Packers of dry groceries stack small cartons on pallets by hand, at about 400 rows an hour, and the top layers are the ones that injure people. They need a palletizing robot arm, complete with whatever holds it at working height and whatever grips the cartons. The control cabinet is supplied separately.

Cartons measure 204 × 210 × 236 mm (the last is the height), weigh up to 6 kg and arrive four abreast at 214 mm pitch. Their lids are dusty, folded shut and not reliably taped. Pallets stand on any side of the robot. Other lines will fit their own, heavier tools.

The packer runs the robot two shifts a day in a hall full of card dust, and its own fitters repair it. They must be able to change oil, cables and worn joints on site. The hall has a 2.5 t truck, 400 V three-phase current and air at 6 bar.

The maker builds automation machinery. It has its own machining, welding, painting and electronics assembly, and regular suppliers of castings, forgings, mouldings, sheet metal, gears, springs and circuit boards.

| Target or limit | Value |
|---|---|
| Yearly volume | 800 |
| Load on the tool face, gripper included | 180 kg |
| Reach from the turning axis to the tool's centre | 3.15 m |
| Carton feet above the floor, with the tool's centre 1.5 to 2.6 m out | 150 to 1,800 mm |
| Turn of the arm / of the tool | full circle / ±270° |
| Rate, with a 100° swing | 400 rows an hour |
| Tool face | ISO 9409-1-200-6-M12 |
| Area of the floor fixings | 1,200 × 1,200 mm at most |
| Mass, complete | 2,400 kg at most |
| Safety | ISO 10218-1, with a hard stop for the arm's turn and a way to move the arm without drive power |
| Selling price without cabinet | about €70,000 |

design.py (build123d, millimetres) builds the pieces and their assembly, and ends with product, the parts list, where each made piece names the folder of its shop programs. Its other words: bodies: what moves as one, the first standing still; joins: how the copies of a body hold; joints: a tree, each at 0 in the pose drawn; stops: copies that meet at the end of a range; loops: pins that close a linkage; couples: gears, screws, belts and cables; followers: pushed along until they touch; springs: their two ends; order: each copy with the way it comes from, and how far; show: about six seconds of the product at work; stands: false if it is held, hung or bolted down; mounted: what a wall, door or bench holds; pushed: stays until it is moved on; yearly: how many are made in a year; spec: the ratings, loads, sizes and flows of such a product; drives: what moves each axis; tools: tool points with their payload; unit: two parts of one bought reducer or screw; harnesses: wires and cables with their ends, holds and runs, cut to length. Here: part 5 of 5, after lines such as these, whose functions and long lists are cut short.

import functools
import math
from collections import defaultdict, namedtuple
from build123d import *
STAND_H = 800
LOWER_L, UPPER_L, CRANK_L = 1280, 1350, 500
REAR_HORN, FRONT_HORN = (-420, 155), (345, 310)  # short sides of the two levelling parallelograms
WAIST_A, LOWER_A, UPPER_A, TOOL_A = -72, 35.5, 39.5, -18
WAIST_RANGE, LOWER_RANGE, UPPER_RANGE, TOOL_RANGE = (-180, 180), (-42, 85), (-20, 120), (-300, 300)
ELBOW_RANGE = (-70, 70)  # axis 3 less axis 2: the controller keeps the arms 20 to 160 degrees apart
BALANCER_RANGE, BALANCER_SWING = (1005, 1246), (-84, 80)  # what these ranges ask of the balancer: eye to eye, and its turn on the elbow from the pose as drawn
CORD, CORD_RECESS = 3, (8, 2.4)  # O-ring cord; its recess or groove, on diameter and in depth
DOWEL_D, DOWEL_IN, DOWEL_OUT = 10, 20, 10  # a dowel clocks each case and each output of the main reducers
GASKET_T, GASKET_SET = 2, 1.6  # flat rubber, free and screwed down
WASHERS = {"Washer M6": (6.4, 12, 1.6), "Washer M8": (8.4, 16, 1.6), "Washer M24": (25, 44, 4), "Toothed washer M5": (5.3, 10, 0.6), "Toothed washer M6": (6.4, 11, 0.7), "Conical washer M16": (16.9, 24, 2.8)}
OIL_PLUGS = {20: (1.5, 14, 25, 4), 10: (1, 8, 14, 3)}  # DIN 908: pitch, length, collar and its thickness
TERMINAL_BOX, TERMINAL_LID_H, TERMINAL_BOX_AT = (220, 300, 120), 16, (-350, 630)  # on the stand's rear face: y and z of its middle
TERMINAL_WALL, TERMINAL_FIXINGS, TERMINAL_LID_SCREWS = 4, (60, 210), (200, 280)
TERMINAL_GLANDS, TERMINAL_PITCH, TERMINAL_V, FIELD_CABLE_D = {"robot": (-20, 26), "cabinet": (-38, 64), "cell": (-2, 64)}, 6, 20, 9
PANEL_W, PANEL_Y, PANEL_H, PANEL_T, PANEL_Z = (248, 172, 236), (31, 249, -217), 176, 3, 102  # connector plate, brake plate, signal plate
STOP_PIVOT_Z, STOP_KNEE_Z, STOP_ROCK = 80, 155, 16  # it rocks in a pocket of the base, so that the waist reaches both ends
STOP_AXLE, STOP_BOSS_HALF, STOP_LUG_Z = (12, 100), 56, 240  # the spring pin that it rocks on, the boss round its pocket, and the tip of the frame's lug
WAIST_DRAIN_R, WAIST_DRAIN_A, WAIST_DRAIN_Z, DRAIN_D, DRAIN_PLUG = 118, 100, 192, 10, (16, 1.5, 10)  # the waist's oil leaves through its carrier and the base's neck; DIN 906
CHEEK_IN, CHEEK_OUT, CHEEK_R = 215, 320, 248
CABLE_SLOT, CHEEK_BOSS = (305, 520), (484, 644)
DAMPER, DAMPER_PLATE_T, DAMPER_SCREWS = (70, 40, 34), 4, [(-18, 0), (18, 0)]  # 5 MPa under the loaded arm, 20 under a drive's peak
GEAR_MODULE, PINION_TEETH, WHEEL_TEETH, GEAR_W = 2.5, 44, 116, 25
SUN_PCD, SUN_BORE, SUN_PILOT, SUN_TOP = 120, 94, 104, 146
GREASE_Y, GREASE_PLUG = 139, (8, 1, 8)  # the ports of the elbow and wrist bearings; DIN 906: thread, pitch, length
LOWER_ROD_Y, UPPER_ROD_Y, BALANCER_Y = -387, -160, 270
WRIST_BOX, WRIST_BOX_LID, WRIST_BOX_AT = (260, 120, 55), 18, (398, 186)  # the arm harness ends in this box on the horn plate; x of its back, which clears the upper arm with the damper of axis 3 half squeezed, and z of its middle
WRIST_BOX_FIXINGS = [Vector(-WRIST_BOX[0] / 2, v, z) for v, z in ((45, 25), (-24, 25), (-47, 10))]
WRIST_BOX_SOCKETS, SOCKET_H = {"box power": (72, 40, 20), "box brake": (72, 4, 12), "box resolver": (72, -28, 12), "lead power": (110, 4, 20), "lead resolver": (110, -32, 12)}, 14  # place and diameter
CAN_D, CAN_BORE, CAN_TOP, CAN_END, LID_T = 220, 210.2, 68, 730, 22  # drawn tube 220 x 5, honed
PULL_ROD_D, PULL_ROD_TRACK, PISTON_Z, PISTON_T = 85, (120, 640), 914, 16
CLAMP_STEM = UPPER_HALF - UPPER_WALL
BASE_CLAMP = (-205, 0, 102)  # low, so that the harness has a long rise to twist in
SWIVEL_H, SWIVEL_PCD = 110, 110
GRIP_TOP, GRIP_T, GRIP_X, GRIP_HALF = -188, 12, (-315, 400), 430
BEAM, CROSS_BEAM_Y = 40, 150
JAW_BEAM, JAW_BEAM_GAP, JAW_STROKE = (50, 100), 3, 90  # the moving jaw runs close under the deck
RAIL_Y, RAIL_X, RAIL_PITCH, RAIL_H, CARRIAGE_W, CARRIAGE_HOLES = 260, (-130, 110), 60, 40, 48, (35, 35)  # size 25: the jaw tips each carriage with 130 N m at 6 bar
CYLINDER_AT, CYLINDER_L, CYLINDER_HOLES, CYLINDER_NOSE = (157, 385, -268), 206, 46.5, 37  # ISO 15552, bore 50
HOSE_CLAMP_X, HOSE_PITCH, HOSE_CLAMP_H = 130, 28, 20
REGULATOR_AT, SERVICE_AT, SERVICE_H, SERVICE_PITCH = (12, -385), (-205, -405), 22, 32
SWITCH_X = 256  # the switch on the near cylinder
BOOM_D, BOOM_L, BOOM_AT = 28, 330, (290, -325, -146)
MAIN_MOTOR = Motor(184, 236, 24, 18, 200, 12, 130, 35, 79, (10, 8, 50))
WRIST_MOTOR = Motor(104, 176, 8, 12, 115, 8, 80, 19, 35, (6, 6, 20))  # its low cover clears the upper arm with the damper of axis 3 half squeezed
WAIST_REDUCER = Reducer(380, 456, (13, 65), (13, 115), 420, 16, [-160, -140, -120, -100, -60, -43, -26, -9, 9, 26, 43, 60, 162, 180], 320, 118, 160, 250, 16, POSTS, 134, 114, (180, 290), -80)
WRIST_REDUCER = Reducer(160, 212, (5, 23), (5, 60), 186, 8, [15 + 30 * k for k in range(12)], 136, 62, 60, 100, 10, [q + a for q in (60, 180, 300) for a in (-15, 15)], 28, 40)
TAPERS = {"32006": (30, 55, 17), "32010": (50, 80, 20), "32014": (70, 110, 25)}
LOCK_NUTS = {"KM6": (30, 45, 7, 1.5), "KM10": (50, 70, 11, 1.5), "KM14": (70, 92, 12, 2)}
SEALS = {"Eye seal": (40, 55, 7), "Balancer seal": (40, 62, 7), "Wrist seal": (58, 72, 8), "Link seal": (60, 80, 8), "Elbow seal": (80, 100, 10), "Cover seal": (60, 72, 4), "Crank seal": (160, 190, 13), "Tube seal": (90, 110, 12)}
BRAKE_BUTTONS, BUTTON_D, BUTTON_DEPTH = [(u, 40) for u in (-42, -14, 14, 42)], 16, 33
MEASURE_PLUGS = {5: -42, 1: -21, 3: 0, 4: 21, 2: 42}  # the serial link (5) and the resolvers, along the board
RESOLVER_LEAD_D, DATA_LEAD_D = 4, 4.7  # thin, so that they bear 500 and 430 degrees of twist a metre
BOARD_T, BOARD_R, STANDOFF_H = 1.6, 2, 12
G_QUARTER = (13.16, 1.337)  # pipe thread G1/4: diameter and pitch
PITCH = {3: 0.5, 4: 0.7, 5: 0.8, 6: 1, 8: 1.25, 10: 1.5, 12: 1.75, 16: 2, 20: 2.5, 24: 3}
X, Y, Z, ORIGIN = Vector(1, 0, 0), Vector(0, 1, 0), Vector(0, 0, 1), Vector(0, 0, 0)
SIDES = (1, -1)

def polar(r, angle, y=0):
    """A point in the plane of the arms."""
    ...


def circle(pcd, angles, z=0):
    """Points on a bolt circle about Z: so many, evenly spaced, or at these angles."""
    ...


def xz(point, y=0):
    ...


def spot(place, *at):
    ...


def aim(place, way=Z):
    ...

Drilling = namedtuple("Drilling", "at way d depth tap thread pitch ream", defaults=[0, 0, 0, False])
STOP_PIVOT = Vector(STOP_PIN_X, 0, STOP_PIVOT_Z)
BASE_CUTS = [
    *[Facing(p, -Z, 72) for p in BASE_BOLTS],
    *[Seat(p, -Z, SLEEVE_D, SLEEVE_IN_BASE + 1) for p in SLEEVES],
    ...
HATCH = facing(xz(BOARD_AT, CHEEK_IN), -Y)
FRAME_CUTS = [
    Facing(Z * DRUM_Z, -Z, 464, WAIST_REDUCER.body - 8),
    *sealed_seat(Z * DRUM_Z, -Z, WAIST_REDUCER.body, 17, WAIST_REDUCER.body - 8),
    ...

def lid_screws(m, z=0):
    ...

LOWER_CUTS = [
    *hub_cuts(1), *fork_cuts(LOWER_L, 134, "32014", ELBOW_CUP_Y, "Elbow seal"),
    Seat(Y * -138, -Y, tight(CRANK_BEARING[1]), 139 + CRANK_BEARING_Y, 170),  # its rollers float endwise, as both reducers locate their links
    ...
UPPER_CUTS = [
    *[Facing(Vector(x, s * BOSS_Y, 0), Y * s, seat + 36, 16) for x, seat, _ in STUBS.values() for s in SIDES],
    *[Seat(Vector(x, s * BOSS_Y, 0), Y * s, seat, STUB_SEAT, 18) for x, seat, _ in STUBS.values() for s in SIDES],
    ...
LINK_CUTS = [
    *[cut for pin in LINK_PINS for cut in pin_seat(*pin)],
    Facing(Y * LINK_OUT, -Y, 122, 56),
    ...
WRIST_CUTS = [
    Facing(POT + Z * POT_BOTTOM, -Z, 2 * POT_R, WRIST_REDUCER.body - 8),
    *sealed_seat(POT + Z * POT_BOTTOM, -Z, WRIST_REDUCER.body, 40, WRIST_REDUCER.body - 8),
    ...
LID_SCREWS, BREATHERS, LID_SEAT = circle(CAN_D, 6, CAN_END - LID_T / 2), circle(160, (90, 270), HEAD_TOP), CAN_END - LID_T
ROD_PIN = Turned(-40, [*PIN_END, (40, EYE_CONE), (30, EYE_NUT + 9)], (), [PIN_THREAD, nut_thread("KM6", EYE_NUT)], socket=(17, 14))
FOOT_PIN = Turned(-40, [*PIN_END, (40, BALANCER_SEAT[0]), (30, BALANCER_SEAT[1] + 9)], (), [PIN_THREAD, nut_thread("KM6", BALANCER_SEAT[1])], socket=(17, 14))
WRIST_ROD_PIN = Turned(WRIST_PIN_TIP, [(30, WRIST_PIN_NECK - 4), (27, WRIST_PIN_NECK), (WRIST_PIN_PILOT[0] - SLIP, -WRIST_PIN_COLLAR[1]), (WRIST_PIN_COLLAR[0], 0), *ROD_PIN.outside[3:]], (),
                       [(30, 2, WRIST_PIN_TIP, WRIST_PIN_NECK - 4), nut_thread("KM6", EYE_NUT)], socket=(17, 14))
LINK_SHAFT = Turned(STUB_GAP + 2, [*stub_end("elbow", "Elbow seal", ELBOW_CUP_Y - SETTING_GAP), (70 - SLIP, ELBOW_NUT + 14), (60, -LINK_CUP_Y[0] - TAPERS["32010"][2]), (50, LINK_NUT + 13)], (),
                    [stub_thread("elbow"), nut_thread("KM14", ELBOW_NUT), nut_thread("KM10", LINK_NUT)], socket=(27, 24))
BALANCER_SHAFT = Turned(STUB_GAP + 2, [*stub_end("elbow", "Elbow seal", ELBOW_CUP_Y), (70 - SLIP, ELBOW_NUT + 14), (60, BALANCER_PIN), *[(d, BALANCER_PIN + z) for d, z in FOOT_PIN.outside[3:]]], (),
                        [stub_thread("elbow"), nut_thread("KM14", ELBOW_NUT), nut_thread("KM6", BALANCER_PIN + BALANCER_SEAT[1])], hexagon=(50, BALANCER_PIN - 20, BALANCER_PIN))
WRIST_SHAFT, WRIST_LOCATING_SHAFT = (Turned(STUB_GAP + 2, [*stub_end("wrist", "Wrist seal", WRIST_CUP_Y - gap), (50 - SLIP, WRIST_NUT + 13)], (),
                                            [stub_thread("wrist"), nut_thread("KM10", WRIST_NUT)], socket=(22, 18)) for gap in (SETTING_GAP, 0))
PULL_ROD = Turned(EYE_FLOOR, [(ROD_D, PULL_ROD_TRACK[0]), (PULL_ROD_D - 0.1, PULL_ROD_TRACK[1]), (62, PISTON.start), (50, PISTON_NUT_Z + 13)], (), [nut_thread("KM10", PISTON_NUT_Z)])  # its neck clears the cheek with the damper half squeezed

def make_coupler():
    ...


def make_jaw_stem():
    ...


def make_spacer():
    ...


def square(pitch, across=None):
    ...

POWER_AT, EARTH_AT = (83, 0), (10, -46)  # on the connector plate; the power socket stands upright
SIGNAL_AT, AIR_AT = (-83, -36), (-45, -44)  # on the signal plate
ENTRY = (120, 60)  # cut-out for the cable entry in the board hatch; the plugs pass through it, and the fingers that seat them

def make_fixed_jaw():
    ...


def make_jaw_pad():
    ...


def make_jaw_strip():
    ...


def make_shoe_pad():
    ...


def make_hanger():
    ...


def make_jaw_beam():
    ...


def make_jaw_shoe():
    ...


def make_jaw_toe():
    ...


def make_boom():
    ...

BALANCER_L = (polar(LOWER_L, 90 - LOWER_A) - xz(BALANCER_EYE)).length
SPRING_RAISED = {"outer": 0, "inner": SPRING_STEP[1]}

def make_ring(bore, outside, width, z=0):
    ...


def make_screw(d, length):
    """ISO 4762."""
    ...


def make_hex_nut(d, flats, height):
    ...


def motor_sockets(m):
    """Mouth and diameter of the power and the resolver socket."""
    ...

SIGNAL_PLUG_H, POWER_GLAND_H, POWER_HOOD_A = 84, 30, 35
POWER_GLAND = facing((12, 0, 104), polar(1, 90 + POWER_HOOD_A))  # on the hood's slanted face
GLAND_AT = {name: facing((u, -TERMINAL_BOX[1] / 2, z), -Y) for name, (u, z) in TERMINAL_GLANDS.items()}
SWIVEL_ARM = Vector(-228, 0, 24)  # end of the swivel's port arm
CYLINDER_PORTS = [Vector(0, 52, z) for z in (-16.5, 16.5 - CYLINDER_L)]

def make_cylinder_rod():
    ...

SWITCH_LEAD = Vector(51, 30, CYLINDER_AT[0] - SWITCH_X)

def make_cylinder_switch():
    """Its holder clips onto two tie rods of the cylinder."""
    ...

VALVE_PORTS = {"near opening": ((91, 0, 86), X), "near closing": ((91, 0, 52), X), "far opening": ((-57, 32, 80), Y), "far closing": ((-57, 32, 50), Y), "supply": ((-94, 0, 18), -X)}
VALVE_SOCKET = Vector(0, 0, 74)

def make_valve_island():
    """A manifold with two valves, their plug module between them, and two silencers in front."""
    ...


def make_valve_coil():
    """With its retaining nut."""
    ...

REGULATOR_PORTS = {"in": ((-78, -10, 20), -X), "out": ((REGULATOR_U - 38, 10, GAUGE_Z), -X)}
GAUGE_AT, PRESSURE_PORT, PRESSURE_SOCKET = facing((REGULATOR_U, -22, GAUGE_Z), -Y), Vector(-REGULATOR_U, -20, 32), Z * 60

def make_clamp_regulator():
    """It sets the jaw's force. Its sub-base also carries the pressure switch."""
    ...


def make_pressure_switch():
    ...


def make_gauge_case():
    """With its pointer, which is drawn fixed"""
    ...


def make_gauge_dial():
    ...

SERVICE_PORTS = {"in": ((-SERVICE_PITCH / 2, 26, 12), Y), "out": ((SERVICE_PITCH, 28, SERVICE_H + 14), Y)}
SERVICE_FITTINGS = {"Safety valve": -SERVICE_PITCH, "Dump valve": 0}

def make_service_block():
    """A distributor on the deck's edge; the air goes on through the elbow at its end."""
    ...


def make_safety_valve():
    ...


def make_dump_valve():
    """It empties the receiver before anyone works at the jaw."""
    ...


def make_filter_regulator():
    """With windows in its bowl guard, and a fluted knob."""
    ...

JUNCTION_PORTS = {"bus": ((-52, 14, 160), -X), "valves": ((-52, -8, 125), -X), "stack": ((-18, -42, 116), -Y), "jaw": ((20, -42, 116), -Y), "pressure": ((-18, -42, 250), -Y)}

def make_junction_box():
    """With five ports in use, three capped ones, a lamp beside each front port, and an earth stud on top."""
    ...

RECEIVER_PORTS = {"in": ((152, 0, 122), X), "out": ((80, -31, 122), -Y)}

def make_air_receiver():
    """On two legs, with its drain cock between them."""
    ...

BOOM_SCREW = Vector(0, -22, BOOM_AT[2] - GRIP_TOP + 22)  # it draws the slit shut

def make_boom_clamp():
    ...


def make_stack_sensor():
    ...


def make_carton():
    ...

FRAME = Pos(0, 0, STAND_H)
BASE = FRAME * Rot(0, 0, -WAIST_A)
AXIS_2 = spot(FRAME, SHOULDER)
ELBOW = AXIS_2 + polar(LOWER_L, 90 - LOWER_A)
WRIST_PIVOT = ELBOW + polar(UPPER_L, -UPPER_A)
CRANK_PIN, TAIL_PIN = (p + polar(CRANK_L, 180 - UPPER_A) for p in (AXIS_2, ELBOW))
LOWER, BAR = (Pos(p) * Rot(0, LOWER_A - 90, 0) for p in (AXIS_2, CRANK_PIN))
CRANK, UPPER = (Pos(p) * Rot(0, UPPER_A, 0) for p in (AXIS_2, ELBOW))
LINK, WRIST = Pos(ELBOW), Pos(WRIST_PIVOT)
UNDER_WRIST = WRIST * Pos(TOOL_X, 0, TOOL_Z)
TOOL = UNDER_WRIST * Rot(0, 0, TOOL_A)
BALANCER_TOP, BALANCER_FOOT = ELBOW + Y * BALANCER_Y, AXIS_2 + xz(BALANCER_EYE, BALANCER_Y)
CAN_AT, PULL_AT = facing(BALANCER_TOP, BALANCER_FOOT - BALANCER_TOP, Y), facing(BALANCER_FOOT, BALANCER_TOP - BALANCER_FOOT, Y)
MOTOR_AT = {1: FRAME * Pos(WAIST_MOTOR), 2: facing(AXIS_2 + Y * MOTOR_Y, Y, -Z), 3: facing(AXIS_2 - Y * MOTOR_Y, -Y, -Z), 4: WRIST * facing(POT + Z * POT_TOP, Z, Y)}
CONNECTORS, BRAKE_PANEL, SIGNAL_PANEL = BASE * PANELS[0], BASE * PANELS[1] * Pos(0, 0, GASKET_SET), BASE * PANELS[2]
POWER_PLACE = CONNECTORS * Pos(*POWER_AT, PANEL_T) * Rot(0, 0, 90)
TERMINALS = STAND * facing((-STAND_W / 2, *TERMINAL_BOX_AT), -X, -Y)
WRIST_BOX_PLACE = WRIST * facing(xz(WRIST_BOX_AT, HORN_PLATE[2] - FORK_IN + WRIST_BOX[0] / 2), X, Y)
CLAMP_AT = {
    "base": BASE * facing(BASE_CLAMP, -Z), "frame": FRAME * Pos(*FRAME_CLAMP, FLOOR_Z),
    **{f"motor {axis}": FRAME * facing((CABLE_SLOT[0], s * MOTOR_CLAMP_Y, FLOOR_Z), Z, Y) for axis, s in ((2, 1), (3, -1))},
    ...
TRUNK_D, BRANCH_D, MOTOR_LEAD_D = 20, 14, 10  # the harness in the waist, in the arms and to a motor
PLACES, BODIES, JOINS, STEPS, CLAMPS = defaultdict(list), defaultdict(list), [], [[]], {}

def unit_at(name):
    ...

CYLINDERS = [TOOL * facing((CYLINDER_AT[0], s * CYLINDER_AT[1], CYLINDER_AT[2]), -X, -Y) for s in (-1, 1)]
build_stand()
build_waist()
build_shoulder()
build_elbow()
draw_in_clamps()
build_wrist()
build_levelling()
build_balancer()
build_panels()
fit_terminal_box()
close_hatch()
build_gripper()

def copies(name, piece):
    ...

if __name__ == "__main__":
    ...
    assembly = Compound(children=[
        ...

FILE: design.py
        *copies("Cylinder rod", make_cylinder_rod()),  # Cylinder rod
        *copies("Hanger", make_hanger()),  # Hanger
        *copies("Screw M8x35", make_screw(8, 35)),  # Screw M8x35
        *copies("Coupler", make_coupler()),  # Coupler
        *copies("Fixed jaw", make_fixed_jaw()),  # Fixed jaw
        *copies("Jaw strip", make_jaw_strip()),  # Jaw strip
        *copies("Jaw toe", make_jaw_toe()),  # Jaw toe
        *copies("Cylinder switch", make_cylinder_switch()),  # Cylinder switch
        *copies("Screw M6x25", make_screw(6, 25)),  # Screw M6x25
        *copies("Jaw pad", make_jaw_pad()),  # Jaw pad
        *copies("Valve island", make_valve_island()),  # Valve island
        *copies("Valve coil", make_valve_coil()),  # Valve coil
        *copies("Clamp regulator", make_clamp_regulator()),  # Clamp regulator
        *copies("Pressure switch", make_pressure_switch()),  # Pressure switch
        *copies("Gauge case", make_gauge_case()),  # Gauge case
        *copies("Gauge dial", make_gauge_dial()),  # Gauge dial
        *copies("Service block", make_service_block()),  # Service block
        *copies("Safety valve", make_safety_valve()),  # Safety valve
        *copies("Dump valve", make_dump_valve()),  # Dump valve
        *copies("Filter regulator", make_filter_regulator()),  # Filter regulator
        *copies("Junction box", make_junction_box()),  # Junction box
        *copies("Air receiver", make_air_receiver()),  # Air receiver
        *copies("Boom clamp", make_boom_clamp()),  # Boom clamp
        *copies("Boom", make_boom()),  # Boom
        *copies("Screw M6x40", make_screw(6, 40)),  # Screw M6x40
        *copies("Stack sensor", make_stack_sensor()),  # Stack sensor
        *copies("Spacer", make_spacer()),  # Spacer
        *copies("Screw M12x110", make_screw(12, 110)),  # Screw M12x110
        *copies("Jaw beam", make_jaw_beam()),  # Jaw beam
        *copies("Washer M8", make_ring(*WASHERS["Washer M8"])),  # Washer M8
        *copies("Nut M8", make_hex_nut(8, 13, 6.8)),  # Nut M8
        *copies("Screw M8x65", make_screw(8, 65)),  # Screw M8x65
        *copies("Screw M6x70", make_screw(6, 70)),  # Screw M6x70
        *copies("Screw M10x55", make_screw(10, 55)),  # Screw M10x55
        *copies("Jaw stem", make_jaw_stem()),  # Jaw stem
        *copies("Jaw shoe", make_jaw_shoe()),  # Jaw shoe
        *copies("Shoe pad", make_shoe_pad()),  # Shoe pad
        *copies("Carton", make_carton()),  # Carton
    ])

# ================================================================ product
WHITE, STAND_GREY = "#e9e7dc paint", "#66788a paint"


def made(material, finish, *names):
    return {name: {"folder": name.lower().replace(" ", "_"), "material": material, "finish": finish} for name in names}


def bought(name, material, finish, grams=None, threads=()):
    return {"bought": name, "material": material, "finish": finish, **({"grams": grams} if grams else {}), **({"threads": list(threads)} if threads else {})}


def thread(d, start, length, way=Z, male=False, pitch=None):
    return {"male": male, "d": d, "pitch": pitch or PITCH[d], "from": Vector(start), "to": Vector(start) + way * length}


def motor_pieces(kind, m, name, grams):
    lid, end = [thread(5, p, 14, -Z) for p in lid_screws(m, m.length)], [thread(m.screw - 2, Z * -m.out, 2 * m.screw)]
    parts = (("housing", "aluminium", WHITE, lid), ("stator", "electrical steel and copper", "copper", ()), ("rotor", "steel", "ground steel", end),
             ("brake", "steel", "blackened steel", ()), ("resolver", "steel", "zinc steel", ()), ("bearing", "bearing steel 100Cr6", "ground steel", ()), ("seal", "rubber FKM", "black rubber", ()))
    return {**{f"{kind} motor {part}": bought(name, material, finish, g, threads) for (part, material, finish, threads), g in zip(parts, grams)},
            f"{kind} motor key": bought("parallel key DIN 6885 A %dx%dx%d" % m.key, "steel C45", "steel")}


def reducer_pieces(kind, name, grams, **threads):
    return {f"{kind} reducer {part}": bought(name, "hardened steel", WHITE if part == "case" else "blackened steel" if part == "carrier" else "ground steel", g, threads.get(part, ())) for part, g in grams.items()}


def taper_pieces(name, size, grams):
    return {f"{name} {ring}": bought("taper roller bearing %s, %d x %d x %d" % (size, *TAPERS[size]), "bearing steel 100Cr6", "ground steel", g) for ring, g in zip(("cup", "cone"), grams)}


def bearing_pieces(name, sold_as, grams):
    return {f"{name} {ring} ring": bought(sold_as, "bearing steel 100Cr6", "ground steel", grams / 2) for ring in ("outer", "inner")}


STANDARDS = {"Screw": "ISO4762", "Button screw": "ISO7380", "Stud": "ISO4026", "Lock screw": "ISO4026", "Washer": "ISO7089"}  # the reducers' screws are class 12.9, which these names don't say
AIR_CYLINDER = "ISO air cylinder 50 x 100, adjustable stroke, magnetic piston, 1178 N at 6 bar"
SWIVEL = "robot swivel ISO 9409-1-200: rotary air union with 4-way slip ring, 24 V 2 A"
GUIDE = "profile rail and carriage 25, standard, 240 long, 26.5 kN"
VALVES = "valve island, two bistable 5/2 solenoid valves 24 V 2 W, with silencers and 8-pole M12 socket"
REGULATOR = "air regulator G1/4, 0.5 to 8 bar, on sub-base"
GAUGE = "air gauge 50, 0 to 10 bar, with a G1/4 stub in its back"
TERMINAL_CASE = "polyester terminal box %d x %d x %d, IP66, with lid and 12 spring terminals on a rail" % TERMINAL_BOX
WRIST_CASE = "die-cast connection box %d x %d x %d, IP67, with two M17 and three M12 sockets, wired through and earthed" % WRIST_BOX
BLOCK_BUFFER = "polyurethane block buffer %d x %d x %d, 90 Shore A, bonded to a steel plate" % DAMPER
POWER_CONNECTOR = "heavy-duty connector 24B, modular, with angled hood: 12 poles 690 V 40 A, 12 poles 500 V 16 A"
PIECES = {
    **made("ductile iron", WHITE, "Base", "Frame", "Gearbox cover", "Lower arm", "Crank", "Parallel bar", "Upper arm", "Link"),
    **made("aluminium A356", WHITE, "Wrist housing"),
    **made("aluminium A380", WHITE, "Motor cover", "Wrist motor cover"),
    **made("cast steel", WHITE, "Rod eye", "Pull eye", "Can eye"),
    **made("structural steel S355", WHITE, "Lower rod", "Upper rod", "Can", "Can head", "Can lid", "Stop pin"),
    **made("structural steel S355", "satin chrome", "Pull rod"),
    **made("structural steel S355", "blackened steel", "Piston", "Guide sleeve"),
    **made("alloy steel 42CrMo4", "blackened steel", "Rod pin", "Wrist rod pin", "Balancer pin", "Link shaft", "Wrist shaft", "Wrist locating shaft"),  # from quenched and tempered bar; the seats are finish-turned, not ground
    **made("alloy steel 42CrMo4", WHITE, "Balancer shaft", "Bar pin"),
    **made("steel C45", "blackened steel", "Tool flange", "Coupler"),
    **made("spring steel", "blackened steel", "Outer spring", "Inner spring"),
    **made("phosphor bronze", "bronze", "Thrust washer"),
    **made("steel C45", "ground steel", "Cable tube"),
    **made("aluminium 6061-T6", WHITE, "Eye cap", "Elbow cover", "Link cap", "Wrist cap"),
    **made("mild steel S235", STAND_GREY, "Stand top", "Stand leg", "Box leg", "Stand rail", "Stand brace", "Stand foot"),
    **made("mild steel S235", "zinc steel", "Connector plate", "Signal plate", "Brake plate", "Swivel stay"),
    **made("mild steel S235", WHITE, "Board hatch", "Base cover", "Horn plate"),
    **made("rubber NBR", "black rubber", "Hatch gasket", "Brake gasket", "Base gasket", "Motor gasket", "Wrist motor gasket"),
    **made("rubber NR", "#24503c rubber", "Jaw pad", "Shoe pad"),
    **made("rubber NR", "black rubber", "Jaw toe"),
    **made("aluminium 6061-T6", "anodised aluminium", "Deck", "Side beam", "Cross beam", "Fixed jaw", "Jaw strip", "Jaw stem", "Jaw shoe", "Hanger"),
    **made("aluminium 6061-T6", "#f6f6f2 paint", "Jaw beam"),
    **made("aluminium 6061-T6", "#34363a paint", "Spacer", "Boom"),
    **made("FR4", "green", "Measurement board", "Brake board"),
    **motor_pieces("Main", MAIN_MOTOR, "AC servomotor 5 kW 400 V 20 A, 30 N m stall, 75 N m peak, 4200 rpm, with shaft seal, resolver, winding thermistor and 24 V spring brake", (5200, 10500, 6400, 3100, 300, 200, 14)),
    **motor_pieces("Wrist", WRIST_MOTOR, "AC servomotor 1.5 kW 400 V 4 A, 6 N m stall, 18 N m peak, 4500 rpm, with shaft seal, resolver, winding thermistor and 24 V spring brake", (1400, 2300, 1400, 700, 150, 90, 7)),
    **reducer_pieces("Waist", "hollow cycloidal reducer, size 500, ratio 70, 4900 N m, with main bearings, seal and oil way", {"case": 40000, "carrier": 32000, "disc": 6500, "crankshaft": 1300, "sun": 5500},
                     case=[thread(16, p, 44, -Z) for p in circle(WAIST_REDUCER.pcd, WAIST_REDUCER.angles, WAIST_REDUCER.flange_z[1])], sun=[thread(6, p, 14, -Z) for p in circle(SUN_PCD, 6, SUN_TOP)]),

    "Pinion": bought(f"input gear for the hollow reducer, module {GEAR_MODULE}, {PINION_TEETH} teeth, case-hardened, flanks ground to ISO grade 5", "hardened steel", "ground steel"),  # the pair runs at 23 m/s
    "Centre gear": bought(f"centre gear for the hollow reducer, module {GEAR_MODULE}, {WHEEL_TEETH} teeth, case-hardened, flanks ground to ISO grade 5", "hardened steel", "ground steel"),
    **reducer_pieces("Arm", "cycloidal reducer, size 500, ratio 185, 4900 N m, with main bearings, seal and input gear", {"case": 16000, "carrier": 25000, "disc": 6000, "crankshaft": 1500, "input gear": 650}),
    **reducer_pieces("Wrist", "cycloidal reducer, size 80, ratio 81, 784 N m, with main bearings, seal and input gear", {"case": 3700, "carrier": 4400, "disc": 1000, "crankshaft": 220, "input gear": 90},
                     carrier=[thread(10, p, 20) for p in circle(WRIST_REDUCER.out_pcd, WRIST_REDUCER.out_angles)]),
    **taper_pieces("Eye bearing", "32006", (60, 110)), **taper_pieces("Pivot bearing", "32010", (125, 245)), **taper_pieces("Elbow bearing", "32014", (290, 550)),
    **bearing_pieces("Crank bearing", "full-complement cylindrical roller bearing NCF 1830 V C4, 150 x 190 x 20", 1300),
    **bearing_pieces("Bar bearing", "sealed double-row roller bearing NNF 5010 C3, 50 x 80 x 40", 760),
    **bearing_pieces("Balancer bearing", "spherical roller bearing 22206 C3, 30 x 62 x 20", 290),
    **{name: bought("rotary shaft seal %d x %d x %d, type A, nbr" % size, "rubber NBR", "black rubber") for name, size in SEALS.items()},
    **{name: bought(f"{name} x {CORD}, NBR 70", "rubber NBR", "black rubber") for name in PLACES if name.startswith("O-ring")},
    **{f"Lock nut {size}": bought(f"self-locking bearing nut {size}, M{d}x{pitch}", "steel C45", "steel", None, [thread(d, ORIGIN, width, pitch=pitch)]) for size, (d, _, width, pitch) in LOCK_NUTS.items()},
    **{name: {"bought": f"{STANDARDS[name.rpartition(' ')[0]]} {name.rpartition(' ')[2]}"} for name in PLACES if name.rpartition(" ")[0] in STANDARDS},
    "Screw M24x120": bought("socket cap screw M24x120, class 8.8", "bolt steel 23MnB4", "blackened steel", None, [thread(24, Z * -60, 60, -Z, True)]),
    "Dowel": {"bought": f"ISO2338 {DOWEL_D}x{DOWEL_IN + DOWEL_OUT}"}, "Flange dowel": {"bought": "ISO2338 12x30"}, "Gauge pin": {"bought": "ISO2338 12x60", "finish": WHITE}, "Earth nut": {"bought": "ISO4032 M6"}, "Standoff nut": {"bought": "ISO4032 M3"},
    **{name: bought(f"toothed lock washer DIN 6798 A {bore}", "spring steel", "zinc steel") for name, (bore, *_) in WASHERS.items() if name.startswith("Toothed")},
    "Conical washer M16": bought("conical spring washer for class 12.9 cap screws M16, 16.9 x 24 x 2.8, 45 HRC", "spring steel", "blackened steel"),  # drawn flat, as tightened to 120 kN
    **{name: bought(f"taper screw plug DIN906 M{d}x{pitch}, steel, hexagon socket {d // 2}", "mild steel S235", finish, None, [thread(d, ORIGIN, length, -Z, True, pitch)])
       for name, (d, pitch, length), finish in (("Grease plug", GREASE_PLUG, WHITE), ("Wrist drain plug", GREASE_PLUG, "blackened steel"), ("Drain plug", DRAIN_PLUG, WHITE))},
    "Stop pin axle": bought("slotted spring pin ISO 8752 %d x %d, heavy duty, 104.1 kN" % STOP_AXLE, "spring steel", "oiled spring steel"),
    "Breather": bought("flat breather vent M16x1.5, sintered bronze filter", "brass", "brass", None, [thread(16, ORIGIN, 8, -Z, True, 1.5)]),
    "Guide bush": bought("wrapped bush 85 x 90 x 40, PTFE lined", "sintered bronze", "bronze"),
    "Wiper": bought("rod wiper 85 x 95 x 7/10, metal cased, nbr", "rubber NBR", "black rubber"),
    "Guide band": {**bought("piston guide strip 9.5 x 1.5, bronze-filled PTFE, off the roll", "PTFE", "#6b5a3c plastic"), "flexible": True},
    "Pinion washer": bought("shaft end washer 10.5 x 46 x 4", "steel C45", "blackened steel"),
    "Standoff": bought("hexagon standoff M3 x 12, male and female", "brass C360", "brass", None, [thread(3, ORIGIN, 6, -Z, True), thread(3, Z * STANDOFF_H, 7, -Z)]),
    **{f"Oil plug M{d}": bought(f"screw plug DIN908 M{d}x{pitch} with captive seal", "mild steel S235", WHITE, None, [thread(d, ORIGIN, length, -Z, True, pitch)]) for d, (pitch, length, *_) in OIL_PLUGS.items()},
    "Drain coupling": bought("oil drain coupling M20x1.5 with cap", "mild steel S235", "blackened steel", 150, [thread(20, ORIGIN, 14, -Z, True, 1.5)]),
    "Damper": bought(BLOCK_BUFFER, "polyurethane rubber", "#d9d5c6 rubber", 95), "Damper plate": bought(BLOCK_BUFFER, "mild steel S235", "zinc steel", 85),
    **{name: bought(f"hinged, lined cable clamp {d} mm on M8 stem", "PA6", "black plastic", 45, [thread(8, ORIGIN, 18)]) for name, d in (("Trunk clamp", TRUNK_D), ("Arm clamp", BRANCH_D), ("Motor clamp", MOTOR_LEAD_D))},
    "Cable entry": bought("split cable entry grommet %d x %d" % ENTRY, "rubber EPDM", "black rubber"),
    "Power socket": bought(POWER_CONNECTOR, "aluminium", "#3a3c3e paint", 330, [thread(4, (u, v, 0), 6) for u, v in square(130, 32)]),
    "Power plug": bought(POWER_CONNECTOR, "aluminium", "#3a3c3e paint", 420),
    "Signal socket": bought("circular connector M23, 12 poles, bulkhead M25x1.5", "brass", "nickel", 70, [thread(25, ORIGIN, 16, -Z, True, 1.5)]),
    "Signal plug": bought("circular connector M23, 12 poles, bulkhead M25x1.5", "brass", "nickel", 110),
    "Signal socket nut": bought("hex lock nut M25x1.5, 30 across flats, 3.5 high", "brass", "nickel", None, [thread(25, ORIGIN, 3.5, pitch=1.5)]),
    "Air union": bought("push-in bulkhead union M16x1.5, 8 mm tube, 10 bar", "brass", "nickel", 40, [thread(16, ORIGIN, 16, -Z, True, 1.5)]),
    "Air union nut": bought("hex lock nut M16x1.5, 19 across flats, 2.8 high", "brass", "nickel", None, [thread(16, ORIGIN, 2.8, pitch=1.5)]),
    "Brake button": bought("panel push button 16 mm, momentary, raised, 3 A, sealed to IP65", "stainless steel 304", "stainless steel", 16, [thread(BUTTON_D, ORIGIN, 15, -Z, True, 1)]),
    "Brake button nut": bought("hex lock nut M16x1, 18 across flats, 3 high", "brass", "nickel", None, [thread(BUTTON_D, ORIGIN, 3, pitch=1)]),
    "Swivel rotor": bought(SWIVEL, "aluminium", "#202124 paint", 5200, [thread(12, p, 24) for p in circle(SWIVEL_PCD, 6, -SWIVEL_H)]),
    "Swivel stator": bought(SWIVEL, "aluminium", "#2c3340 paint", 2100),
    "Cylinder body": bought(AIR_CYLINDER, "aluminium", "anodised aluminium", 1500, [thread(8, (u, v, z), 16, Z * way) for u, v in square(CYLINDER_HOLES) for z, way in ((0, -1), (-CYLINDER_L, 1))]),
    "Cylinder rod": bought(AIR_CYLINDER, "chromed steel C45", "chrome", 615, [thread(16, Z * CYLINDER_NOSE, 32, Z, True, 1.5)]),
    "Cylinder switch": bought("magnetic cylinder switch 24 V, with lead, in a tie-rod clip", "PA6", "#a9acad plastic", 70),
    "Rail": bought(GUIDE, "hardened steel", "ground steel", 770),
    "Carriage": bought(GUIDE, "hardened steel", "ground steel", 510, [thread(6, (u, v, RAIL_H), 8, -Z) for u, v in square(*CARRIAGE_HOLES)]),
    "Nut M8": {"bought": "ISO4032 M8"},
    "Valve island": bought(VALVES, "aluminium", "#26282c paint", 1000), "Valve coil": bought(VALVES, "PBT", "#3f6396 plastic", 55),
    "Clamp regulator": bought(REGULATOR, "aluminium", "#3a3b39 paint", 620, [thread(G_QUARTER[0], at, 11, way, pitch=G_QUARTER[1]) for at, way in ((PRESSURE_PORT, -Z), (GAUGE_AT.position, Y))]),
    "Pressure switch": bought("pressure switch G1/4, 0 to 10 bar, 24 V, with display and M8 socket", "PBT", "#5a6396 plastic", 60, [thread(G_QUARTER[0], ORIGIN, 8, -Z, True, G_QUARTER[1])]),
    "Gauge case": bought(GAUGE, "stainless steel 304", "stainless steel", 85, [thread(G_QUARTER[0], ORIGIN, 8, -Z, True, G_QUARTER[1])]), "Gauge dial": bought(GAUGE, "aluminium", "white paint", 8),
    "Service block": bought("air distributor block G1/4, 16 bar, on foot, with two push-in fittings", "aluminium", "#7d7f80 paint", 150, [thread(G_QUARTER[0], (u, 0, SERVICE_H), 11, -Z, pitch=G_QUARTER[1]) for u in SERVICE_FITTINGS.values()]),
    **{name: bought(sold_as, "brass", finish, 40, [thread(G_QUARTER[0], ORIGIN, 8, -Z, True, G_QUARTER[1])]) for name, sold_as, finish in (("Safety valve", "safety valve G1/4, 8 bar", "brass"), ("Dump valve", "hand bleed valve G1/4, 16 bar", "nickel"))},
    "Terminal box": bought(TERMINAL_CASE, "glass-filled polyester", "#e4ebf2 plastic", 1700, [*[thread(4, (*p, TERMINAL_BOX[2] - TERMINAL_LID_H), 17, -Z) for p in square(*TERMINAL_LID_SCREWS)],
                                                                                              *[thread(16, at.position, TERMINAL_WALL, Y, pitch=1.5) for at in GLAND_AT.values()]]),
    "Terminal box lid": bought(TERMINAL_CASE, "glass-filled polyester", "#e4ebf2 plastic", 600), "Terminal row": bought(TERMINAL_CASE, "PA6 V0", "grey plastic", 220),
    "Box gland": bought(f"nylon screw gland M16 x 1.5, IP68, tightened on a {FIELD_CABLE_D} mm cable", "PA6", "light grey plastic", 7, [thread(16, ORIGIN, 8, -Z, True, 1.5)]),
    "Wrist box": bought(WRIST_CASE, "aluminium", "#e4ebee paint", 1250, [thread(6, p, 14, X) for p in WRIST_BOX_FIXINGS]), "Wrist box lid": bought(WRIST_CASE, "aluminium", "#e4ebee paint", 420),
    "Filter regulator": bought("air filter regulator G1/2, 0.5 to 10 bar, on foot", "aluminium", "#4a4c4a paint", 900),
    "Junction box": bought("CANopen I/O box 24 V, 4 outputs of 0.5 A and 4 inputs, with bus terminator, M12 ports, on post", "PBT", "#8b8a86 plastic", 600),
    "Air receiver": bought("air receiver 0.2 l, 10 bar, with check valve, on post", "aluminium", "#26282c paint", 600),
    "Boom clamp": bought("tube clamp 28 mm with foot", "aluminium", "#26282c paint", 250, [thread(6, BOOM_SCREW + Y * 23, 21, Y)]),
    "Hose clamp": bought("twin hose clamp 2 x 8 mm", "PP", "black plastic", 12),
    "Stack sensor": bought("photoelectric sensor M18x1, 24 V, side looking", "brass", "nickel", 60, [thread(18, ORIGIN, 18, -Z, True, 1)]),
    "Carton": {**bought("filled carton 204 x 210 x 236", "card", "#dfe3f2 paint", 6000), "prop": True},
}

for name in ("Screw M8x25", "Screw M12x35", "Screw M5x35", "Screw M5x20", "Button screw M5x12", "Button screw M6x20", "Button screw M8x25", "Button screw M8x30", "Button screw M10x20", "Screw M16x200"):
    PIECES[name]["finish"] = WHITE  # the arm is painted over their heads
for name, cuts in (("Base", BASE_CUTS), ("Frame", FRAME_CUTS), ("Lower arm", LOWER_CUTS), ("Upper arm", UPPER_CUTS), ("Link", LINK_CUTS), ("Wrist housing", WRIST_CUTS)):
    PIECES[name]["threads"] = [thread(c.tap, c.at, c.thread, -c.way, pitch=c.pitch) for c in cuts if isinstance(c, Drilling) and c.tap]
for name, t in (("Rod pin", ROD_PIN), ("Wrist rod pin", WRIST_ROD_PIN), ("Balancer pin", FOOT_PIN), ("Link shaft", LINK_SHAFT), ("Balancer shaft", BALANCER_SHAFT),
                ("Wrist shaft", WRIST_SHAFT), ("Wrist locating shaft", WRIST_LOCATING_SHAFT), ("Pull rod", PULL_ROD)):
    PIECES[name]["threads"] = [thread(d, Z * start, end - start, Z, True, pitch) for d, pitch, start, end in t.threads]


def hinge(name, on, moves, at, axis=Y, limits=None, drawn=0, **more):
    return {"name": name, "type": "hinge", "on": on, "moves": moves, "at": at, "axis": axis, **({"range": [a - drawn for a in limits]} if limits else {}), **more}


def drive(joint, kind, copy, rated, peak, speed):
    return {"joint": joint, "by": [f"{kind} motor stator-{copy}", f"{kind} motor rotor-{copy}"], "rated": rated, "peak": peak, "speed": speed, "brake": True}


# Supplies, the first four from the control cabinet, which holds their breakers, and whose stop circuit cuts the drives and lets the brakes fall:
#   400 V, three phases from a drive for each axis: power socket, single torsion wires, motors 1 to 3 (20 A without end, 50 A for a second, 4 mm2) and 4 (4 and 12 A, 1 mm2)
#   24 V 3 A for the brakes: power socket, brake board (the controller's LIFT, or a button), each brake coil
#   the four winding thermistors in series: power socket
#   24 V 0.1 A and RS-485: terminal box, signal socket, measurement board, which feeds and reads the four resolvers
#   24 V 0.5 A and CAN: terminal box, signal socket, swivel, junction box; this is the gripper's bus node, which switches the four valve coils and reads pressure switch, cylinder switch and stack sensor
#   air at 6 bar: union, swivel, filter regulator, receiver, service block, clamp regulator, valve island, both cylinders
# Power, brake, thermistor and resolver of axis 4 pass through the wrist box.
def end(copy, by, on, at, out, **more):
    return {"on": copy, "by": by, "at": spot(on, at), "out": aim(on, out), **{word: aim(on, way) if isinstance(way, Vector) else way for word, way in more.items()}}


def hold(on, at, along, **more):
    return {"at": spot(on, at), "along": aim(on, Vector(along).normalized()), **more}


def led(on, *points):
    return [spot(on, p) for p in points]


def cable(kind, d, start, to, cores=(), first_pins=(1, 1)):
    """cores: the net on each pin in turn; None leaves a pin free."""
    colours = ("brown", "blue", "white", "green", "yellow", "grey", "pink", "red")
    amps = lambda net: 0.5 if net in ("+24V", "GND", *BUS[:2]) else 0.1
    pins = [[net, *(str(pin + k) for pin in first_pins), colours[k], amps(net)] for k, net in enumerate(cores) if net]
    return {"kind": kind, "d": d, "from": start, "to": to, **({"cores": pins} if pins else {})}


def screened(lead, *pins):
    """The screen's drain wire has a pin of its own at each end."""
    return {**lead, "cores": [*lead["cores"], ["GND", *map(str, pins), "screen", 0]]}


def single(name, kind, d, a, length, points, b, cores=()):
    return {"name": name, "ends": {"a": a, "b": b}, "runs": [["a", length, *points, "b"]], "cables": [cable(kind, d, "a", "b", cores)]}


BUS = ("TOOL24V", "TOOL0V", "CANH", "CANL")
VALVE_NETS = ("TOOL24V", "TOOL0V", "NEAR_CLOSE", "NEAR_OPEN", "FAR_CLOSE", "FAR_OPEN")
JOINT_X, JOINTS = 265, {"power": ("M17 8", 70, -52, 175), "resolver": ("M12 8", 70, -80, 190), "bus": ("M8 4", 42, -80, 200), "air": ("fitting", 42, -52, 230)}  # the harnesses part in the lower arm's open foot: plug, y, z, length of its tails


def sleeved(*via):
    return {"via": list(via), "cover": "sleeve"}


def braided(*via):
    return {"via": list(via), "cover": "braid"}


def clamped(*names):
    return {name: hold(CLAMP_AT[name], Z * CLAMP_STEM, X, by=CLAMPS[name]) for name in names}


def joint_ends(way, other):
    return {f"{name} joint": {"by": plug, "at": spot(LOWER, JOINT_X, y, z), "out": aim(LOWER, way), "body": "lower arm", "mates": f"{other}.{name} joint"} for name, (plug, y, z, _) in JOINTS.items()}


def motor_ends(axis, **more):
    m, housing, plug = (WRIST_MOTOR, "Wrist motor housing-1", "M17 8") if axis == 4 else (MAIN_MOTOR, f"Main motor housing-{axis}", "M23 8")
    return {f"{name} {axis}": end(housing, by, MOTOR_AT[axis], mouth, X, **more) for name, by, (mouth, _) in zip(("power", "resolver"), (plug, "M12 8"), motor_sockets(m))}


def motor_wires(axis, start, first_pin, to):
    """Fine-stranded single wires, loose in the braid: they bear 1100 degrees of twist a metre."""
    size, amps = (1, 4) if axis == 4 else (4, 20)
    cores = (("U", "black", amps), ("V", "brown", amps), ("W", "grey", amps), ("PE", "green-yellow", 0))
    return [[f"{net}{axis}", f"{start}.{first_pin + k}", f"{to}.{k + 1}", f"{size} mm2 PTFE flex 600 V {colour}", load] for k, (net, colour, load) in enumerate(cores)]


def resolver_nets(axis):
    """Three twisted pairs: excitation, sine and cosine."""
    return f"EXC{2 - axis % 2}", "GND", f"SP{axis}", f"SN{axis}", f"CP{axis}", f"CN{axis}"


def resolver_cable(axis, start, to):
    return screened(cable("3x2x0.14 screened robot cable", RESOLVER_LEAD_D, start, to, resolver_nets(axis)), 7, 7)


def data_cable(start, to, cores, first_pin=1):
    return cable("2x2x0.25 screened robot cable", DATA_LEAD_D, start, to, cores, (first_pin, 1))


def brake_wires(axis, start, first_pin, to, to_pin=5):
    return [[net, f"{start}.{first_pin + k}", f"{to}.{to_pin + k}", f"0.5 mm2 flex {colour}", 0.8] for k, (net, colour) in enumerate(((f"BRAKE{axis}", "red"), ("GND", "blue")))]


def thermistor_wire(k, start, to):
    return [f"PTC{k}", start, to, "0.5 mm2 flex white", 0.01]


def body_harness():
    """It is laid while the base's rear is open. Its inserts come crimped on, and click into their housings on the rear plates.
    Its trunk is clamped untwisted with axis 1 at zero; the clamps are 480 apart along the axis, so either end of the range twists it 375 degrees a metre."""
    ends = {
        "power": end("Connector plate-1", "heavy-duty", POWER_PLACE, Z * -14, -Z, drawn="Power socket-1", amps=40, mm2=4),
        "signal": end("Signal plate-1", "M23 12", SIGNAL_PANEL, (*SIGNAL_AT, PANEL_T - 16), -Z, drawn="Signal socket-1"),
        "air": end("Air union-1", "fitting", SIGNAL_PANEL, (*AIR_AT, PANEL_T - 16), -Z),
        "brake in": {"board": "Brake board-1", "ref": "J1"}, "brake out": {"board": "Brake board-1", "ref": "J2"},
        **{f"board {k}": {"board": "Measurement board-1", "ref": f"J{k}", "fitted_in_place": True, "keyed": "each lead has its own way in the entry, in line with its socket"} for k in MEASURE_PLUGS},
        **motor_ends(1, exit=-Z), **motor_ends(2), **motor_ends(3), **joint_ends(-X, "Arm"),
    }
    holds = {
        **clamped("base", "frame", "motor 2", "motor 3", "foot"),
        **{f"entry {k}": hold(FRAME * HATCH, (u, 0, GASKET_T + 2), Z, by="Cable entry-1") for k, u in MEASURE_PLUGS.items()},
        "gather": hold(BASE, (-360, 0, BASE_CLAMP[2] - CLAMP_STEM), X), "brakes": hold(BASE, (-425, 150, 104), Y), "board": hold(FRAME, (142, 125, 524), Y, body="frame"),
        "split 2": hold(FRAME, (300, 520, 545), (0, 1, 1), body="frame"), "split 3": hold(FRAME, (300, -520, 545), (0, -1, 1), body="frame"),
    }
    runs = [
        braided("power", 185, "gather"), ["signal", 220, "gather"], ["air", 250, "gather"], ["brake in", 140, "brakes"], ["brake out", 190, "brakes"], sleeved("brakes", 200, "gather"),
        braided("gather", 157, "base", 850, *led(BASE, (-60, 0, 75)), *led(FRAME, (0, 0, 200), (0, 0, 440), (40, 0, 570)), "frame"),
        sleeved("frame", 490, *led(FRAME, (245, 70, 480), (130, 145, 465)), "power 1"), braided("frame", 195, *led(FRAME, (210, 45, 522)), "board"), ["board", 255, *led(FRAME, (100, 80, 530)), "resolver 1"],
        *[["board", 90 + abs(u) // 3, f"entry {k}", 23, f"board {k}"] for k, u in MEASURE_PLUGS.items()],
        *[sleeved("frame", 250, f"motor {axis}", 365, *led(FRAME, xz(CABLE_SLOT, s * CHEEK_OUT)), f"split {axis}") for axis, s in ((2, 1), (3, -1))],
        *[run for axis in (2, 3) for run in (sleeved(f"split {axis}", 103, f"power {axis}"), [f"split {axis}", 135, f"resolver {axis}"])],
        braided("frame", 530, *led(FRAME, (280, 30, 580), (300, 65, 760)), "foot"), *[["foot", tail, f"{name} joint"] for name, (*_, tail) in JOINTS.items()],
    ]
    wires = [["+24V", "power.17", "brake in.1", "0.5 mm2 flex red", 3], ["GND", "power.18", "brake in.2", "0.5 mm2 flex blue", 3], ["LIFT", "power.19", "brake in.3", "0.5 mm2 flex orange", 3]]
    cables = [screened(data_cable("signal", "board 5", ("+24V", "GND", "A", "B")), 9, 5), data_cable("signal", "bus joint", BUS, 5), cable("PU hose black", 8, "air", "air joint")]
    chain = "power.20"
    for axis, to in enumerate((1, 2, 3, "joint"), 1):
        cables.append(resolver_cable(axis, f"board {axis}", f"resolver {to}"))
        wires += [*motor_wires(axis, "power", 4 * axis - 3, f"power {to}"), *brake_wires(axis, "brake out", 2 * axis - 1, f"power {to}"), thermistor_wire(axis, chain, f"power {to}.7")]
        chain = f"power {to}.8"
    return {"name": "Body", "after": "@motor 3", "ends": ends, "holds": holds, "runs": runs, "wires": [*wires, thermistor_wire(5, chain, "power.21")], "cables": cables}


def wrist_box_ends(plugs):
    return {name: end("Wrist box-1", by, WRIST_BOX_PLACE, (*WRIST_BOX_SOCKETS[name][:2], -SOCKET_H), -Z, after="@wrist") for name, by in plugs.items()}


def arm_harness():
    """It is drawn in before the wrist goes on, and is renewed without disturbing the body harness."""
    ends = {
        **joint_ends(X, "Body"), **wrist_box_ends({"box power": "M17 4", "box brake": "M12 4", "box resolver": "M12 8"}),
        "tool air": end("Swivel stator-1", "fitting", UNDER_WRIST, SWIVEL_ARM + (0, -14, 12), Z, after="@gripper"),
        "tool bus": end("Swivel stator-1", "M8 4", UNDER_WRIST, SWIVEL_ARM + (0, 14, 12), Z, after="@gripper"),
    }
    holds = {**clamped("middle", "top", "root", "nose", "wrist"), "fan": hold(WRIST, (108, 110, 62), (0.45, 0.1, 0.9), body="wrist"), "hand": hold(WRIST, (108, 25, -104), polar(1, -65), body="wrist")}
    runs = [
        *[[f"{name} joint", tail, "middle"] for name, (*_, tail) in JOINTS.items()],
        braided("middle", 545, "top", 865, *led(LOWER, (LOWER_L - 40, 0, 75)), *led(UPPER, (0, 0, 90)), "root", 800, "nose", 375, WRIST_PIVOT, "wrist", 38, "hand"),
        {"via": ["hand", 475, *led(WRIST, (135, 62, -105), (100, 78, -10)), "fan"], "cover": "conduit 15"},
        {"via": ["fan", 315, *led(WRIST, (200, 109, 205)), "box power"], "cover": "conduit 12"}, {"via": ["fan", 295, "box brake"], "cover": "grey sleeve"}, {"via": ["fan", 280, "box resolver"], "cover": "conduit 10"},
        sleeved("hand", 230, *led(WRIST, (70, 0, -135), (10, -10, -130)), "tool air"), ["hand", 130, "tool bus"],
    ]
    wires = [*motor_wires(4, "power joint", 1, "box power"), *brake_wires(4, "power joint", 5, "box brake", 1), thermistor_wire(4, "power joint.7", "box brake.3"), thermistor_wire(5, "power joint.8", "box brake.4")]
    cables = [resolver_cable(4, "resolver joint", "box resolver"), data_cable("bus joint", "tool bus", BUS), cable("PU hose black", 8, "air joint", "tool air")]
    return {"name": "Arm", "after": CLAMPS["nose"], "ends": ends, "holds": holds, "runs": runs, "wires": wires, "cables": cables}


def wrist_leads():
    """From the wrist box to the motor of axis 4."""
    ends = {**wrist_box_ends({"lead power": "M17 8", "lead resolver": "M12 8"}), **motor_ends(4, exit=Z)}
    pair = lambda kind: {"name": f"Wrist {kind} lead", "after": "@wrist", "ends": {"box": ends[f"lead {kind}"], "motor": ends[f"{kind} 4"]}}
    wires = [*motor_wires(4, "box", 1, "motor"), *brake_wires(4, "box", 5, "motor"), thermistor_wire(4, "box.7", "motor.7"), thermistor_wire(5, "box.8", "motor.8")]
    return [{**pair("power"), "runs": [sleeved("box", 190, "motor")], "wires": wires}, {**pair("resolver"), "runs": [["box", 178, "motor"]], "cables": [resolver_cable(4, "box", "motor")]}]


def panel_leads():
    """They go on the rear plates on the bench."""
    earth = {"socket": end("Power socket-1", "ferrule", POWER_PLACE, (-46, 0, -14), -Z), "stud": end("Earth nut-1", "ring M6", CONNECTORS, (*EARTH_AT, -5.9), X, row=-Z)}
    buttons = {f"button {k}": end(f"Brake button-{k}", "solder", BRAKE_PANEL, (u, v, PANEL_T - BUTTON_DEPTH), -Z, row=X, pitch=8) for k, (u, v) in enumerate(BRAKE_BUTTONS, 1)}
    pairs = [[net, f"board.{2 * k - 2 + pin}", f"button {k}.{pin}", f"0.34 mm2 flex {colour}", 0.8] for k in (1, 2, 3, 4) for pin, net, colour in ((1, "FUSED", "red"), (2, f"BRAKE{k}", "orange"))]
    return [{"name": "Earth lead", "after": "Earth nut-1", "ends": earth, "runs": [["socket", 80, "stud"]], "wires": [["PE", "socket.1", "stud.1", "4 mm2 flex green-yellow"]]},
            {"name": "Button leads", "after": "Brake board-1", "ends": {"board": {"board": "Brake board-1", "ref": "J3"}, **buttons}, "runs": [["board", 85, name] for name in buttons], "wires": pairs}]


def floor_cables():
    """They go on to the cabinet, the cell's controller and the air main."""
    away = lambda y, d: {"by": "open", "at": spot(BASE, -1000, y, d / 2 + 1 - STAND_H), "out": aim(BASE, X)}
    link = ("+24V", "GND", "A", "B")

    def boxed(name, way, nets, length, points, far):
        """From the terminals out through a gland."""
        u, z = TERMINAL_GLANDS[way]
        return {"name": name, "after": "Box gland-1", "ends": {"box": end("Terminal row-1", "spring", TERMINALS, (u, TERMINAL_V, z), -Y, row=X, pitch=TERMINAL_PITCH), "far": far},
                "holds": {"gland": hold(TERMINALS * GLAND_AT[way], Z * 8, Z, by=f"Box gland-{list(GLAND_AT).index(way) + 1}")},
                "runs": [["box", 185, "gland", length, *led(BASE, *points), "far"]], "cables": [cable(f"{len(nets) // 2}x2x0.5 grey screened signal cable", FIELD_CABLE_D, "box", "far", nets)]}

    power = end("Power socket-1", "heavy-duty", POWER_PLACE * POWER_GLAND, Z * POWER_GLAND_H, Z, drawn="Power plug-1")
    signal = end("Signal socket-1", "M23 12", SIGNAL_PANEL, (*SIGNAL_AT, PANEL_T + SIGNAL_PLUG_H), Z, drawn="Signal plug-1")
    air = end("Air union-1", "fitting", SIGNAL_PANEL, (*AIR_AT, PANEL_T + 16), Z)
    return [single("Power cable", "grey motor cable", 24, power, 1125, led(BASE, (-725, -62, -10), (-715, -100, -170), (-720, -110, -600)), away(-110, 24)),
            boxed("Signal cable", "robot", (*link, *BUS), 845, [(-560, -270, -470), (-650, -185, -300), (-668, -160, -20)], signal),
            boxed("Measurement link", "cabinet", link, 880, [(-560, -312, -700)], away(-312, FIELD_CABLE_D)),
            boxed("Cell bus", "cell", BUS, 880, [(-560, -348, -700)], away(-348, FIELD_CABLE_D)),
            single("Air supply", "PU hose blue", 8, air, 1260, led(BASE, (-582, -190, 10), (-565, -222, -80), (-545, -222, -600)), away(-222, 8))]


def gripper_lines():
    port = lambda name, at, out, by="fitting": end(f"{name}-1", by, unit_at(name), at, out)
    swivel = lambda angle, by: end("Swivel rotor-1", by, TOOL, circle(176, [angle], -96)[0], circle(2, [angle])[0])
    hose = lambda name, colour, a, length, points, b: single(name, f"PU hose {colour}", 8, a, length, led(TOOL, *points), b)
    lead = lambda name, d, cores, a, length, points, b, colour="black": single(name, f"{sum(map(bool, cores))}x0.25 {colour} sensor cable", d, a, length, led(TOOL, *points), b, cores)
    cylinder = lambda k, side: end(f"Cylinder body-{k + 1}", "fitting", CYLINDERS[k], CYLINDER_PORTS[side], Y)
    box = lambda name, plug: {**port("Junction box", *JUNCTION_PORTS[name], plug), "keyed": "each lead bears the number of its port"}
    valve = lambda name: port("Valve island", *VALVE_PORTS[name])
    sensor = lambda net: ("TOOL24V", None, "TOOL0V", net)

    def across(name, a, side, lengths, b):
        """A hose to the far cylinder, clamped to both cross beams, under the sweep of the swivel's arm."""
        holds = {f"clamp {k}": hold(TOOL, (HOSE_CLAMP_X + side * HOSE_PITCH / 2, s * CROSS_BEAM_Y, GRIP_TOP + BEAM + HOSE_CLAMP_H / 2), Y, by=f"Hose clamp-{k}") for k, s in enumerate(SIDES, 1)}
        return {**hose(name, "blue", a, 0, [], b), "holds": holds, "runs": [["a", lengths[0], "clamp 2", 2 * CROSS_BEAM_Y + 1, "clamp 1", lengths[1], "b"]]}

    return [
        hose("Filter feed", "black", swivel(-25, "fitting"), 325, [(170, -70, -105), (300, -125, -95)], port("Filter regulator", (16, 42, 122), Y)),
        hose("Receiver feed", "black", port("Filter regulator", (-16, 42, 122), Y), 425, [(240, -160, -90), (80, -190, -75)], port("Air receiver", *RECEIVER_PORTS["in"])),
        hose("Service feed", "black", port("Air receiver", *RECEIVER_PORTS["out"]), 215, [], port("Service block", *SERVICE_PORTS["in"])),
        hose("Regulator feed", "black", port("Service block", *SERVICE_PORTS["out"]), 250, [], port("Clamp regulator", *REGULATOR_PORTS["in"])),
        hose("Valve feed", "black", port("Clamp regulator", *REGULATOR_PORTS["out"]), 255, [(-70, -368, -92), (-112, -335, -135)], valve("supply")),
        hose("Near opening line", "blue", valve("near opening"), 200, [(172, -345, -100)], cylinder(0, 0)),
        hose("Near closing line", "blue", valve("near closing"), 330, [(200, -350, -160), (300, -395, -125)], cylinder(0, 1)),
        across("Far opening line", valve("far opening"), -1, (205, 300), cylinder(1, 0)), across("Far closing line", valve("far closing"), 1, (225, 380), cylinder(1, 1)),
        single("Gripper bus", "2x2x0.25 screened robot cable", DATA_LEAD_D, swivel(-70, "M12 5"), 250, led(TOOL, (50, -200, -90), (70, -260, -20)), box("bus", "M12 5"), (None, *BUS)),  # pins as in CiA 303-1
        lead("Valve lead", 6, VALVE_NETS, box("valves", "M12 8"), 180, [(95, -250, -45), (60, -295, -25)], port("Valve island", VALVE_SOCKET, Z, "M12 8")),
        lead("Pressure lead", 4.5, sensor("PRESSURE"), box("pressure", "M12 4"), 365, [(195, -335, 30), (160, -355, -15), (10, -400, -8)], end("Pressure switch-1", "M8 4", unit_at("Clamp regulator"), PRESSURE_PORT + PRESSURE_SOCKET, Z)),
        lead("Jaw switch lead", 5, sensor("JAW"), box("jaw", "M12 4"), 275, [(255, -390, -85), (SWITCH_X, -438, -170)], end("Cylinder switch-1", "lead", CYLINDERS[0], SWITCH_LEAD, Y), "grey"),
        lead("Sensor lead", 4.5, sensor("STACK"), {**box("stack", "M12 4"), "fitted_in_place": True}, 480, [(195, -340, -100), (BOOM_AT[0] - 60, *BOOM_AT[1:]), (BOOM_AT[0], *BOOM_AT[1:])], end("Stack sensor-1", "lead", TOOL, (BOOM_AT[0] + BOOM_L - 48, *BOOM_AT[1:]), -X)),
    ]


HARNESSES = [body_harness(), arm_harness(), *wrist_leads(), *panel_leads(), *floor_cables(), *gripper_lines()]

product = {
    "name": "Four-axis palletizing robot, 180 kg at 3.15 m",
    "yearly": 800,
    "pieces": PIECES,
    "bodies": dict(BODIES),
    "joins": JOINS,

    "joints": [
        hinge("axis 1", "base", "frame", FRAME.position, Z, WAIST_RANGE, WAIST_A),
        # The arms stay 20 to 160 degrees apart, so each runs through its range with the other near its middle.
        hinge("axis 2", "frame", "lower arm", AXIS_2, Y, LOWER_RANGE, LOWER_A, after={"axis 3": 20 - UPPER_A}),
        hinge("axis 3", "frame", "crank", AXIS_2, Y, UPPER_RANGE, UPPER_A, after={"axis 2": 50 - LOWER_A}),
        hinge("elbow", "lower arm", "upper arm", ELBOW, Y, ELBOW_RANGE, UPPER_A - LOWER_A),
        # The linkage's hinges and the balancer have no stops of their own: the loops take them as far as the arms go.
        hinge("bar foot", "crank", "parallel bar", CRANK_PIN, -Y, ELBOW_RANGE, UPPER_A - LOWER_A),
        hinge("link pivot", "upper arm", "link", ELBOW, -Y, UPPER_RANGE, UPPER_A),
        hinge("lower rod foot", "frame", "lower rod", AXIS_2 + xz(REAR_HORN, LOWER_ROD_Y), Y, LOWER_RANGE, LOWER_A),
        hinge("upper rod head", "link", "upper rod", ELBOW + xz(FRONT_HORN, UPPER_ROD_Y), Y, UPPER_RANGE, UPPER_A),
        hinge("wrist pivot", "upper arm", "wrist", WRIST_PIVOT, -Y, UPPER_RANGE, UPPER_A),
        hinge("axis 4", "wrist", "tool", TOOL.position, Z, TOOL_RANGE, TOOL_A),
        hinge("balancer head", "upper arm", "balancer can", BALANCER_TOP, Y, BALANCER_SWING),
        {"name": "balancer stroke", "type": "slide", "on": "balancer can", "moves": "balancer rod", "at": spot(CAN_AT, 0, 0, CAN_END), "axis": aim(CAN_AT), "range": [length - BALANCER_L for length in BALANCER_RANGE]},
        {"name": "jaw", "type": "slide", "on": "tool", "moves": "jaw", "at": CYLINDERS[0].position, "axis": aim(TOOL, X), "range": [0, JAW_STROKE]},
        hinge("stop pin", "base", "stop pin", spot(BASE, STOP_PIVOT), aim(BASE, X), (-STOP_ROCK, STOP_ROCK), holds_by=["Stop pin axle-1", "Stop pin-1"]),
        hinge("centre gear", "frame", "centre gear", FRAME.position, Z),
        *[hinge(f"rotor {k}", "wrist" if k == 4 else "frame", f"rotor {k}", at.position, Y if k in (2, 3) else Z) for k, at in MOTOR_AT.items()],
    ],
    "stops": [{"joint": "stop pin", "at": s * STOP_ROCK, "between": ["Stop pin-1", "Base-1"]} for s in SIDES],
    "followers": [{"joint": "stop pin", "between": ["Stop pin-1", "Frame-1"], "pushed": True}],
    "loops": [
        {"between": ["parallel bar", "upper arm"], "at": TAIL_PIN, "axis": Y},
        {"between": ["lower rod", "link"], "at": ELBOW + xz(REAR_HORN, LOWER_ROD_Y), "axis": Y},
        {"between": ["upper rod", "wrist"], "at": WRIST_PIVOT + xz(FRONT_HORN, UPPER_ROD_Y), "axis": Y},
        {"between": ["balancer rod", "frame"], "at": BALANCER_FOOT, "axis": Y},
    ],
    "couples": [
        {"follows": "centre gear", "drive": "axis 1", "ratio": -70, "between": ["Waist reducer sun-1", "Waist reducer carrier-1"], "unit": True},
        {"follows": "rotor 1", "drive": "centre gear", "ratio": -WHEEL_TEETH / PINION_TEETH, "between": ["Pinion-1", "Centre gear-1"]},
        {"follows": "rotor 2", "drive": "axis 2", "ratio": 185, "between": ["Arm reducer input gear-1", "Arm reducer carrier-1"], "unit": True},
        {"follows": "rotor 3", "drive": "axis 3", "ratio": 185, "between": ["Arm reducer input gear-2", "Arm reducer carrier-2"], "unit": True},
        {"follows": "rotor 4", "drive": "axis 4", "ratio": 81, "between": ["Wrist reducer input gear-1", "Wrist reducer carrier-1"], "unit": True},
    ],
    "springs": [{"copy": f"{which.title()} spring-1", "from": ["balancer can", spot(CAN_AT, 0, 0, LID_SEAT - up)], "to": ["balancer rod", spot(PULL_AT, 0, 0, PISTON_Z - up)]} for which, up in SPRING_RAISED.items()],
    # Motor torque x ratio x 0.85 (0.8 with the waist's spur stage). Rated is what a motor holds without end at low speed; at full speed its 5 kW give 1900 N m.
    # With 180 kg on the flange, gripper included, and the arms within ELBOW_RANGE, weight asks at most 3700 N m of axis 2 (7200 without its
    # balancer) and 3100 of axis 3; the rest speeds the arm up.
    "drives": [
        drive("axis 1", "Main", 1, 4400, 9800, 130), drive("axis 2", "Main", 2, 4700, 11800, 130), drive("axis 3", "Main", 3, 4700, 11800, 130), drive("axis 4", "Wrist", 1, 410, 1230, 300),
        {"joint": "jaw", "by": ["Cylinder body-1", "Cylinder rod-1"], "rated": 2350, "peak": 2350, "speed": 300},  # both cylinders at 6 bar, of which one is named
    ],
    "tools": [{"on": "Tool flange-1", "at": TOOL.position, "payload_kg": 180}],  # gripper and cartons are part of these 180 kg
    "harnesses": HARNESSES,
    "order": STEPS[0],
    "show": [
        {"move": {"axis 2": -35, "axis 3": -25}, "seconds": 1},
        {"move": {"axis 1": 100, "axis 4": -90}, "seconds": 1.3},
        {"move": {"axis 2": 15, "axis 3": 12}, "seconds": 1.1},
        {"move": {"jaw": JAW_STROKE}, "seconds": 0.4},
        {"move": {"jaw": 0}, "seconds": 0.4},
        {"move": {"axis 2": -25, "axis 3": -20}, "seconds": 0.9},
        {"move": {"axis 1": 0, "axis 2": 0, "axis 3": 0, "axis 4": 0}, "seconds": 1.4},
    ],
    "stands": False,
    "mounted": [f"Stand foot-{k}" for k in (1, 2, 3, 4)],  # on sixteen M20 anchors, which belong to the floor
    "spec": {"grams": 1000 * (1650 + 390 + 90), "volts": 400},  # the arm's 1650 kg, and estimates for the stand and the gripper
}
